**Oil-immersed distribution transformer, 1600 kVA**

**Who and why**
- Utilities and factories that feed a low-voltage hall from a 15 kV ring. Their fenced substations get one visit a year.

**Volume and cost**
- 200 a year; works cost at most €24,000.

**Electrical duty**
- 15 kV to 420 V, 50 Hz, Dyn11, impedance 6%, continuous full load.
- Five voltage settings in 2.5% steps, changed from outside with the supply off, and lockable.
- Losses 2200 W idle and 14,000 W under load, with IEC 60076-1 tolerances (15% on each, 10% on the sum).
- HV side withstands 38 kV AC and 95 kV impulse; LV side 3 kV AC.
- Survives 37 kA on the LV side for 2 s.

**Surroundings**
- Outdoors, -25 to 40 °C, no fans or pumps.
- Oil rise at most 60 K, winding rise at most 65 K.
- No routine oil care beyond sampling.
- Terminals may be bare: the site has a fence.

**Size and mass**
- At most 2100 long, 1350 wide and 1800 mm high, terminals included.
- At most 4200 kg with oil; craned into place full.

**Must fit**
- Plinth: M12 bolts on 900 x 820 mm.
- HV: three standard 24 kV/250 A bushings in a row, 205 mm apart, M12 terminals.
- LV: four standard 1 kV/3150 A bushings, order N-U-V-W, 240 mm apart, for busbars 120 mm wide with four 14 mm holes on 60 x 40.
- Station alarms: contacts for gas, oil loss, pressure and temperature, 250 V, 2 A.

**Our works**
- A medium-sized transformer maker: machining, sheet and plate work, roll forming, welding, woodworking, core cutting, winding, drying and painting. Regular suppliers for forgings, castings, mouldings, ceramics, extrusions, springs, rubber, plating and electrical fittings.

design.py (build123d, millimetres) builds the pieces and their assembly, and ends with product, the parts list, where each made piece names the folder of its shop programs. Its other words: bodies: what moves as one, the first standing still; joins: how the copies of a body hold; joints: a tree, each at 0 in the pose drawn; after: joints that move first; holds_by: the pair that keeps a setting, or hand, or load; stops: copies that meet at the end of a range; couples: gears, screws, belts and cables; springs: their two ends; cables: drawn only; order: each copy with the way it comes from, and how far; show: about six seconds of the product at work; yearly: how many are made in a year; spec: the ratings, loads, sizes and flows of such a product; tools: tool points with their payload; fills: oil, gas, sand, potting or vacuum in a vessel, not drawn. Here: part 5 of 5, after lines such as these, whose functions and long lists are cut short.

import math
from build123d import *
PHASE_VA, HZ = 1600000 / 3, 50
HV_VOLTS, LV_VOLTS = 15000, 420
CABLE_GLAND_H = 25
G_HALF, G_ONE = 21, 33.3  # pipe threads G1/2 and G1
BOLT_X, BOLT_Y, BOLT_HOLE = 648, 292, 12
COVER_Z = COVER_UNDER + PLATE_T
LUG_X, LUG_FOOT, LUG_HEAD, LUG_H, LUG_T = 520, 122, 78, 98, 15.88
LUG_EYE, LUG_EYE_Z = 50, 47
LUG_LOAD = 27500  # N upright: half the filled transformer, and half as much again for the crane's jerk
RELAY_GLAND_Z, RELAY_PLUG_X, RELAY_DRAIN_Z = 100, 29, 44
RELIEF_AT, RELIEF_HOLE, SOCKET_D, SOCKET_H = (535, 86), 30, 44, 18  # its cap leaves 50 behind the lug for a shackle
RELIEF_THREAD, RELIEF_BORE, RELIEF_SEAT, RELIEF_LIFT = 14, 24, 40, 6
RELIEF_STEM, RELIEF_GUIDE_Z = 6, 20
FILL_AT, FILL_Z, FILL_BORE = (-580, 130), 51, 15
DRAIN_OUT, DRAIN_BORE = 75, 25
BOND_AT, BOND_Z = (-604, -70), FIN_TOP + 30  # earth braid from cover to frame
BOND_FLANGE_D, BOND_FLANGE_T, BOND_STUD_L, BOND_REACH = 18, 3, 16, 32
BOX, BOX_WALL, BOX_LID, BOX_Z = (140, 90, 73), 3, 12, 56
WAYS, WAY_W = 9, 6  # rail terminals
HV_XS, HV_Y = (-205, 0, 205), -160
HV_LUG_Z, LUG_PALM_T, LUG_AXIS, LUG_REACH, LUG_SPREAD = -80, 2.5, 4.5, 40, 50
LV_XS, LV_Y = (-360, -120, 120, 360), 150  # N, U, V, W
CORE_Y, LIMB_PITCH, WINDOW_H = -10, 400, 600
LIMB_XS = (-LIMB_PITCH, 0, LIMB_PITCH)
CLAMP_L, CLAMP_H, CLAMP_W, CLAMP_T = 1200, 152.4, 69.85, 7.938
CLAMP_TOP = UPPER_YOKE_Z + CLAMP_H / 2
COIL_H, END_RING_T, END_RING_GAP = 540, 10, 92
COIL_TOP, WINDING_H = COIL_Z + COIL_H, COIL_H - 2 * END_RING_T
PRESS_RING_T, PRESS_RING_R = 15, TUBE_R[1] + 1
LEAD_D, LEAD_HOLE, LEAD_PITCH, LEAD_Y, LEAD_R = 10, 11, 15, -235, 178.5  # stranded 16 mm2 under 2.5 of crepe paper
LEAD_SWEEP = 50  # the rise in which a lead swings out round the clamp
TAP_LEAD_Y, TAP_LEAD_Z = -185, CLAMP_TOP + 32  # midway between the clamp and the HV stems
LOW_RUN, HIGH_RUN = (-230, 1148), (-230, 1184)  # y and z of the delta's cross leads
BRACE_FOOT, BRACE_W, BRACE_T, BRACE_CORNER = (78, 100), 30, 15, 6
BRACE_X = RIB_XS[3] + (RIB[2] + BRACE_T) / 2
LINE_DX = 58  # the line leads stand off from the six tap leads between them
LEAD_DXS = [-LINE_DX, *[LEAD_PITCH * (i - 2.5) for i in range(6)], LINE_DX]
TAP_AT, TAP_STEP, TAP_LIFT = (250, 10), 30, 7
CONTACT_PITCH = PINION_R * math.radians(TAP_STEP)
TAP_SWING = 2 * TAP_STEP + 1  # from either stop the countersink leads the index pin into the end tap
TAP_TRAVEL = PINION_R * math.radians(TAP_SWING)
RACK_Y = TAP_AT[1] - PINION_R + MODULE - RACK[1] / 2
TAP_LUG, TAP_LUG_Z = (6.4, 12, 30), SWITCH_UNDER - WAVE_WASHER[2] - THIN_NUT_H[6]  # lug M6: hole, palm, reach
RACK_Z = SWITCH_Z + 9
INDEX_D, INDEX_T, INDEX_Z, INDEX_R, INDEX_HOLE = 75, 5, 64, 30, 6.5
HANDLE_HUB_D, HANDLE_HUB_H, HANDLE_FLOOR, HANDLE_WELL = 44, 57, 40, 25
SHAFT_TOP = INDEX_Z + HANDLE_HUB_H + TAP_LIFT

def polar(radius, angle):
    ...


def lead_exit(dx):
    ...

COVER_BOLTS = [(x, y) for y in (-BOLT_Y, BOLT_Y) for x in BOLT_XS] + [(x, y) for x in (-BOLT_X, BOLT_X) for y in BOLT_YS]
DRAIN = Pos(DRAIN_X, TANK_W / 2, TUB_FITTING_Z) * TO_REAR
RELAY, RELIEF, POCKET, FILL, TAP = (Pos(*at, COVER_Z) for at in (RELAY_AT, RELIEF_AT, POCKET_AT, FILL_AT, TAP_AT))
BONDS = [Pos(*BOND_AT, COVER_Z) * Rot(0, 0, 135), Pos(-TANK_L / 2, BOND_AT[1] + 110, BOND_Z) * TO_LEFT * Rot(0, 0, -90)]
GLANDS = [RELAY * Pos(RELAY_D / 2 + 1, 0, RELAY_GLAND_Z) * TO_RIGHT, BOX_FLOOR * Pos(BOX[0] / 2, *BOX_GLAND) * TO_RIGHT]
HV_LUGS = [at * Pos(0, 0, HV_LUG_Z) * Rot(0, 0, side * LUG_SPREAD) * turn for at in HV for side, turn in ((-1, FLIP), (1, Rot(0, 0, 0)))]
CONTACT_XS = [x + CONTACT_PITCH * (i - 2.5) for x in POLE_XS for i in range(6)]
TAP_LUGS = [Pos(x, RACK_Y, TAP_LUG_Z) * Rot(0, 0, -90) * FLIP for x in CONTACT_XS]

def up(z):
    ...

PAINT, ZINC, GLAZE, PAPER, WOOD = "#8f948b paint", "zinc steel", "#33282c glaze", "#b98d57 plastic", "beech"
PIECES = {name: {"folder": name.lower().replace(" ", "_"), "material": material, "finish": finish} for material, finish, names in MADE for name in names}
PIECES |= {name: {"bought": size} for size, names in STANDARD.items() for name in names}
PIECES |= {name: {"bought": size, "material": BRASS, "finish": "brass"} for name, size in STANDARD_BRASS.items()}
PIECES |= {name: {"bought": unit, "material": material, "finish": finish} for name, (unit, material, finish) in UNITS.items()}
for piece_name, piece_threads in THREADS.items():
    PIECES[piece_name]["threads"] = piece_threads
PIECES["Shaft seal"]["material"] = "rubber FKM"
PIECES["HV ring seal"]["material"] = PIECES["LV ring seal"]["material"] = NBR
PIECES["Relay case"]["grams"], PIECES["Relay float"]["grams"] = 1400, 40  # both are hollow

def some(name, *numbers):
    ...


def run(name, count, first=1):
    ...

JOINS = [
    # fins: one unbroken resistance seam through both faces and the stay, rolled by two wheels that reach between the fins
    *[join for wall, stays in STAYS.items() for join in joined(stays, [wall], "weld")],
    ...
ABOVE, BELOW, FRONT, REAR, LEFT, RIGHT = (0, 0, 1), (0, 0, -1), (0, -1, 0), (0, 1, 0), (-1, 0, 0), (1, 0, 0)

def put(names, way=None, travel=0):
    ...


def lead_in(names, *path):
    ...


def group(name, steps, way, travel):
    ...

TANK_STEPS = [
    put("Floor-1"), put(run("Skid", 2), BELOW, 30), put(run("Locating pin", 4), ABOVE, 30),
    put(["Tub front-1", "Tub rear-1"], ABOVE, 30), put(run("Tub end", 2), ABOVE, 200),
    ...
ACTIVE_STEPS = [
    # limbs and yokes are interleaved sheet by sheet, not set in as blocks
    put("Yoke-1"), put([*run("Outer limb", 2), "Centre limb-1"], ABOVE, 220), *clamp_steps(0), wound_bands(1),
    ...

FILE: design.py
ORDER = [
    *TANK_STEPS, put("Cover gasket-1", ABOVE, 30), *group("active part", ACTIVE_STEPS, ABOVE, 1200),
    put(run("Cover washer", len(COVER_BOLTS)), ABOVE, 420), put(run("Cover bolt", len(COVER_BOLTS)), ABOVE, 460),
    *[lead_in([f"{name}-{first + i}" for i, (x, y) in enumerate(COVER_BOLTS) if (way[1] * y == BOLT_Y or way[0] * x == BOLT_X and abs(y) < BOLT_Y)],
              (0, 0, -28), (400 * way[0], 400 * way[1], 0))
      for name, first in (("Cover washer", len(COVER_BOLTS) + 1), ("Cover nut", 1)) for way in (FRONT, REAR, LEFT, RIGHT)],
    *[put(f"Bond {name}-{k}", way, travel) for k, way, travel in ((1, ABOVE, 420), (2, LEFT, 350)) for name in ("lug", "washer", "nut")],
    put("Relay gasket-1", ABOVE, 420),
    put(["Relay case-1", "Relay glass-1", "Relay float-1", "Relay column-1", *run("Relay plug", 2), *run("Relay cock", 2)], ABOVE, 520),
    *[lead_in(some(name, i + 1), (0, 0, 14), (*polar(30, 45 + 90 * i), 0), (0, 0, 400)) for name in ("Relay washer", "Relay nut") for i in range(4)],
    put(["Relief valve-1", "Relief cap-1"], ABOVE, 420), put("Pocket cap-1", ABOVE, 380),
    put(["Fill valve-1", "Fill lever-1"], ABOVE, 400), put("Fill plug-1", ABOVE, 360),
    put("Terminal box-1", RIGHT, 350), put(run("Box seal washer", 4), RIGHT, 360), put(run("Box screw", 4), RIGHT, 360),
    lead_in(run("Box nut", 4), (-15, 0, 0), (0, 0, 400)),
    put("DIN rail-1", RIGHT, 350), put(run("Rail screw", 2), RIGHT, 350), put("Terminal strip-1", RIGHT, 350), put("Vent plug-1", FRONT, 370),
    put("Cable gland-1", RIGHT, 370), lead_in(["Cable gland-2"], (0, 20, 0), (0, 0, 350)), put("Box lid-1", RIGHT, 300), put(run("Lid screw", 4), RIGHT, 300),
    put(["Instruction card-1", "Report sleeve-1"], FRONT, 30),
]


# Supplies and wiring
# HV: 15 kV, 61.6 A from the network to bushings 1U, 1V, 1W; 35.6 A in each side of the delta.
#     The three coils are alike, and start at their right-hand lead: U runs from 1U to 1V, V from 1V to 1W, W from 1W to 1U.
#     Each is broken in the middle, where six tap leads go to the switch; its bridge closes the break.
#     The tap leads' tails are lugged and bolted to the switch on the bench, then crimped to the coils' leads
#     Fuses or a breaker, and surge arresters, belong to the station.
# LV: 420 V, 2199 A: start bars, links and flexibles to 2U, 2V, 2W; finish bars, star bar and flexible to 2N.
# Signals: up to 250 V, 2 A from the station through the fused terminal strip and one nine-core cable
#     to the relay's gas, pressure, alarm and trip contacts; the ninth core earths the relay's case.
# Earth: core strap, clamp, hangers, cover, braid, tank, two earth bosses; the terminal box by the station cable's earth core.
def cable(diameter, finish, *points):
    return {"d": diameter, "finish": finish, "through": [["tank", tuple(point), tuple(way)] for point, way in points]}


def mouth(place, axis, inward=True):
    """Where a cable enters or leaves a lug or gland."""
    way = (place * Pos(axis)).position - place.position
    return place.position, -way if inward else way


def coil_lead(phase, dx):
    """From the top of an HV winding up through its rings and its cleat."""
    x, y, ring_top = LIMB_XS[phase] + dx, CORE_Y + lead_exit(dx)[1], COIL_TOP + PRESS_RING_T
    return [((x, *at), ABOVE) for at in ((y, COIL_TOP - END_RING_T), (y, ring_top), (LEAD_Y, ring_top + LEAD_SWEEP), (LEAD_Y, CLAMP_TOP - CLAMP_T))]


def tap_lead(phase, tap):
    start, end = LIMB_XS[phase] + LEAD_DXS[tap + 1], CONTACT_XS[6 * phase + tap]
    over_clamp = (start + (end - start) / 3, TAP_LEAD_Y, TAP_LEAD_Z), Vector(end - start, RACK_Y - TAP_LEAD_Y).normalized()
    return cable(LEAD_D, PAPER, *coil_lead(phase, LEAD_DXS[tap + 1]), over_clamp, mouth(TAP_LUGS[6 * phase + tap] * Pos(TAP_LUG[2], 0, LUG_AXIS), RIGHT))


def braced(side, run_at, way):
    """Through the left (-1) or right (1) lead brace."""
    return [((side * BRACE_X + way[0] * end * BRACE_T / 2, *run_at), way) for end in (-1, 1)]


def line_lead(phase, dx, lug, *between):
    return cable(LEAD_D, PAPER, *coil_lead(phase, dx), *between, mouth(HV_LUGS[lug] * Pos(LUG_REACH, 0, LUG_AXIS), RIGHT))


BOND_BARREL = Pos(BOND_REACH, 0, BOND_FLANGE_T + LUG_AXIS)
CABLES = [
    *[tap_lead(phase, tap) for phase in range(3) for tap in range(6)],
    line_lead(0, LINE_DX, 0),
    line_lead(0, -LINE_DX, 2, ((-360, *LOW_RUN), RIGHT), *braced(-1, LOW_RUN, RIGHT)),
    line_lead(1, LINE_DX, 3, ((66, -214, 1112), ABOVE)),
    line_lead(1, -LINE_DX, 4, ((30, *LOW_RUN), RIGHT), *braced(1, LOW_RUN, RIGHT)),
    line_lead(2, LINE_DX, 5, ((446, -230, 1104), ABOVE), ((400, -200, 1144), LEFT), ((280, -200, 1144), LEFT)),
    line_lead(2, -LINE_DX, 1, ((270, *HIGH_RUN), LEFT), *braced(1, HIGH_RUN, LEFT), *braced(-1, HIGH_RUN, LEFT)),
    cable(8, "black rubber", mouth(GLANDS[0], ABOVE, False), mouth(GLANDS[0] * up(CABLE_GLAND_H), ABOVE, False),
          ((660, 120, COVER_Z + RELAY_GLAND_Z), FRONT), mouth(GLANDS[1] * up(CABLE_GLAND_H), ABOVE), mouth(GLANDS[1] * up((WAYS * WAY_W - BOX[0]) / 2), ABOVE)),
    cable(5, "copper", mouth(BONDS[0] * BOND_BARREL, RIGHT, False), ((-672, -36, COVER_Z + 5), LEFT), ((-696, -30, COVER_Z - 22), BELOW),
          ((-665, -25, BOND_Z), RIGHT), mouth(BONDS[1] * BOND_BARREL, RIGHT)),
]

product = {
    "name": "Sealed oil-immersed distribution transformer 1600 kVA",
    "yearly": 200,
    "pieces": PIECES,
    "bodies": {
        "tank": ["Floor-1"],
        "tap shaft": ["Tap shaft-1", "Pinion-1", "Pinion pin-1", "Handle key-1", *run("Shaft seal", 2), "Spring cap-1", "Cap screw-1", "Handle spring-1"],
        "tap handle": ["Tap handle-1", "Index pin-1"],
        "tap rack": ["Rack-1", *run("Bridge", 3), *run("Bridge spring", 6)],  # the bridges float on their springs in its pockets
        "fill lever": ["Fill lever-1"],
        "drain lever": ["Drain lever-1"],
        "relief cap": ["Relief cap-1"],
    },
    "joins": JOINS,
    "joints": [
        {"name": "tap", "type": "hinge", "on": "tank", "moves": "tap shaft", "at": (*TAP_AT, COVER_Z), "axis": ABOVE,
         "range": [-TAP_SWING, TAP_SWING], "after": {"lift": TAP_LIFT}, "holds_by": ["Index pin-1", "Tap gland-1"]},
        {"name": "lift", "type": "slide", "on": "tap shaft", "moves": "tap handle", "at": (*TAP_AT, COVER_Z + INDEX_Z), "axis": ABOVE, "range": [0, TAP_LIFT]},
        {"name": "rack", "type": "slide", "on": "tank", "moves": "tap rack", "at": (0, RACK_Y, RACK_Z), "axis": RIGHT,
         "range": [-TAP_TRAVEL, TAP_TRAVEL], "after": {"lift": TAP_LIFT}},
        {"name": "fill valve", "type": "hinge", "on": "tank", "moves": "fill lever", "at": (*FILL_AT, COVER_Z + FILL_Z), "axis": REAR,
         "range": [0, 90], "holds_by": ["Fill lever-1", "Fill valve-1"]},
        {"name": "drain valve", "type": "hinge", "on": "tank", "moves": "drain lever", "at": (DRAIN * up(DRAIN_OUT)).position, "axis": BELOW,
         "range": [0, 90], "holds_by": ["Drain lever-1", "Drain valve-1"]},
        {"name": "relief", "type": "slide", "on": "tank", "moves": "relief cap", "at": (RELIEF * up(SOCKET_H + RELIEF_GUIDE_Z)).position, "axis": ABOVE,
         "range": [0, RELIEF_LIFT], "holds_by": "load"},  # the oil lifts it, and the valve's own spring reseats it
    ],
    "stops": [
        {"joint": "lift", "at": 0, "between": ["Tap handle-1", "Tap gland-1"]},
        {"joint": "lift", "at": TAP_LIFT, "between": ["Tap handle-1", "Spring cap-1"]},
        {"joint": "rack", "at": -TAP_TRAVEL, "between": ["Rack-1", "Guide pillar-1"]},
        {"joint": "rack", "at": TAP_TRAVEL, "between": ["Rack-1", "Guide pillar-2"]},
        *[{"joint": "relief", "at": end, "between": ["Relief cap-1", "Relief valve-1"]} for end in (0, RELIEF_LIFT)],
    ],
    "couples": [{"follows": "rack", "drive": "tap", "ratio": CONTACT_PITCH / TAP_STEP, "between": ["Rack-1", "Pinion-1"]}],
    "springs": [{"copy": "Handle spring-1", "from": ["tap handle", (*TAP_AT, COVER_Z + INDEX_Z + HANDLE_FLOOR)],
                 "to": ["tap shaft", (*TAP_AT, COVER_Z + SHAFT_TOP)]}],
    "cables": CABLES,
    # The tank bears no full vacuum against the open air, so it is filled warm in a vacuum chamber, vented to that chamber.
    # It is topped up through the relay and sealed at atmospheric pressure at 45 C. The stayed fins and the plates
    # take 85 litres a bar: -0.34 bar at -25 C, -0.12 at 20 C, and 0.21 at full load and 40 C ambient, where the fins bear 160 MPa
    # with the oil's head. The relief valve opens at a mean of 115 C, 10% of swell from cold, with the fins still elastic.
    "fills": [{"in": "Floor-1", "of": "mineral oil", "litres": 550}],
    "order": ORDER,
    "show": [
        {"move": {"lift": TAP_LIFT}, "seconds": 0.4}, {"move": {"tap": 2 * TAP_STEP}, "seconds": 0.8}, {"move": {"lift": 0}, "seconds": 0.3},
        {"move": {"lift": TAP_LIFT}, "seconds": 0.3}, {"move": {"tap": -2 * TAP_STEP}, "seconds": 1.4}, {"move": {"tap": 0}, "seconds": 0.8},
        {"move": {"lift": 0}, "seconds": 0.3},
        {"move": {"fill valve": 90, "drain valve": 90}, "seconds": 1}, {"move": {"fill valve": 0, "drain valve": 0}, "seconds": 1},
        {"move": {"relief": RELIEF_LIFT}, "seconds": 0.2}, {"move": {"relief": 0}, "seconds": 0.3},
    ],

    "spec": {
        "volts": HV_VOLTS, "amps": 61.6, "hz": HZ, "ka": 37, "bil_kv": 95, "watts_lost": 16200, "cooling": "ONAN", "ip": "IP00",  # 37 kA on the LV side
        "grams": 3645000,
        "size": [1894, 1191, 1627],
        "mates": [
            ["Cover-1", "tank hole 24/250", (HV_XS[1], HV_Y, COVER_Z), ABOVE], ["LV plate-1", "tank hole 1/3150", (LV_XS[1], LV_Y, COVER_Z), ABOVE],
            ["HV porcelain-2", "bushing 24/250"], ["LV porcelain-2", "bushing 1/3150"],
            ["Flag-1", "bar end 120"], ["Start bar-3", "bar end 80"], ["HV stem-1", "stud M12"], ["HV lug-1", "lug M12"],
            ["DIN rail-1", "DIN rail"], ["Terminal strip-1", "DIN foot"],
        ],
        "swap": {"pull": ABOVE, "grip": "Lifting lug-1", "release": "bolts", "live": False, "tools": True},  # slung from both lugs
        "flows": [  # filling and draining, each with its plug out, and relief
            {"of": "oil", "bar": 0.3, "in": (FILL * up(FILL_Z + 15)).position, "out": (FILL * up(5)).position,
             "open": {"fill valve": 90}, "shut": {"fill valve": 0}, "bore": 12},
            {"of": "oil", "bar": 0.3, "in": (DRAIN * up(5)).position, "out": (DRAIN * up(DRAIN_OUT + 23)).position,
             "open": {"drain valve": 90}, "shut": {"drain valve": 0}, "bore": 20},
            {"of": "oil", "bar": 0.35, "in": (RELIEF * up(2)).position, "out": (RELIEF * Pos(G_ONE / 2 + 3, 0, SOCKET_H + RELIEF_SEAT - 10)).position,
             "open": {"relief": RELIEF_LIFT}, "shut": {"relief": 0}, "bore": 5},
        ],
        "loads": [{"on": f"Lifting lug-{k}", "newtons": LUG_LOAD, "way": ABOVE, "at": (x, 0, COVER_Z + LUG_EYE_Z + LUG_EYE / 2)}
                  for k, x in ((1, -LUG_X), (2, LUG_X))],
        "work": [{"drive": "tap", "by": "hand", "out": "rack", "travel": 2 * TAP_TRAVEL, "newtons": 120}],
    },
}
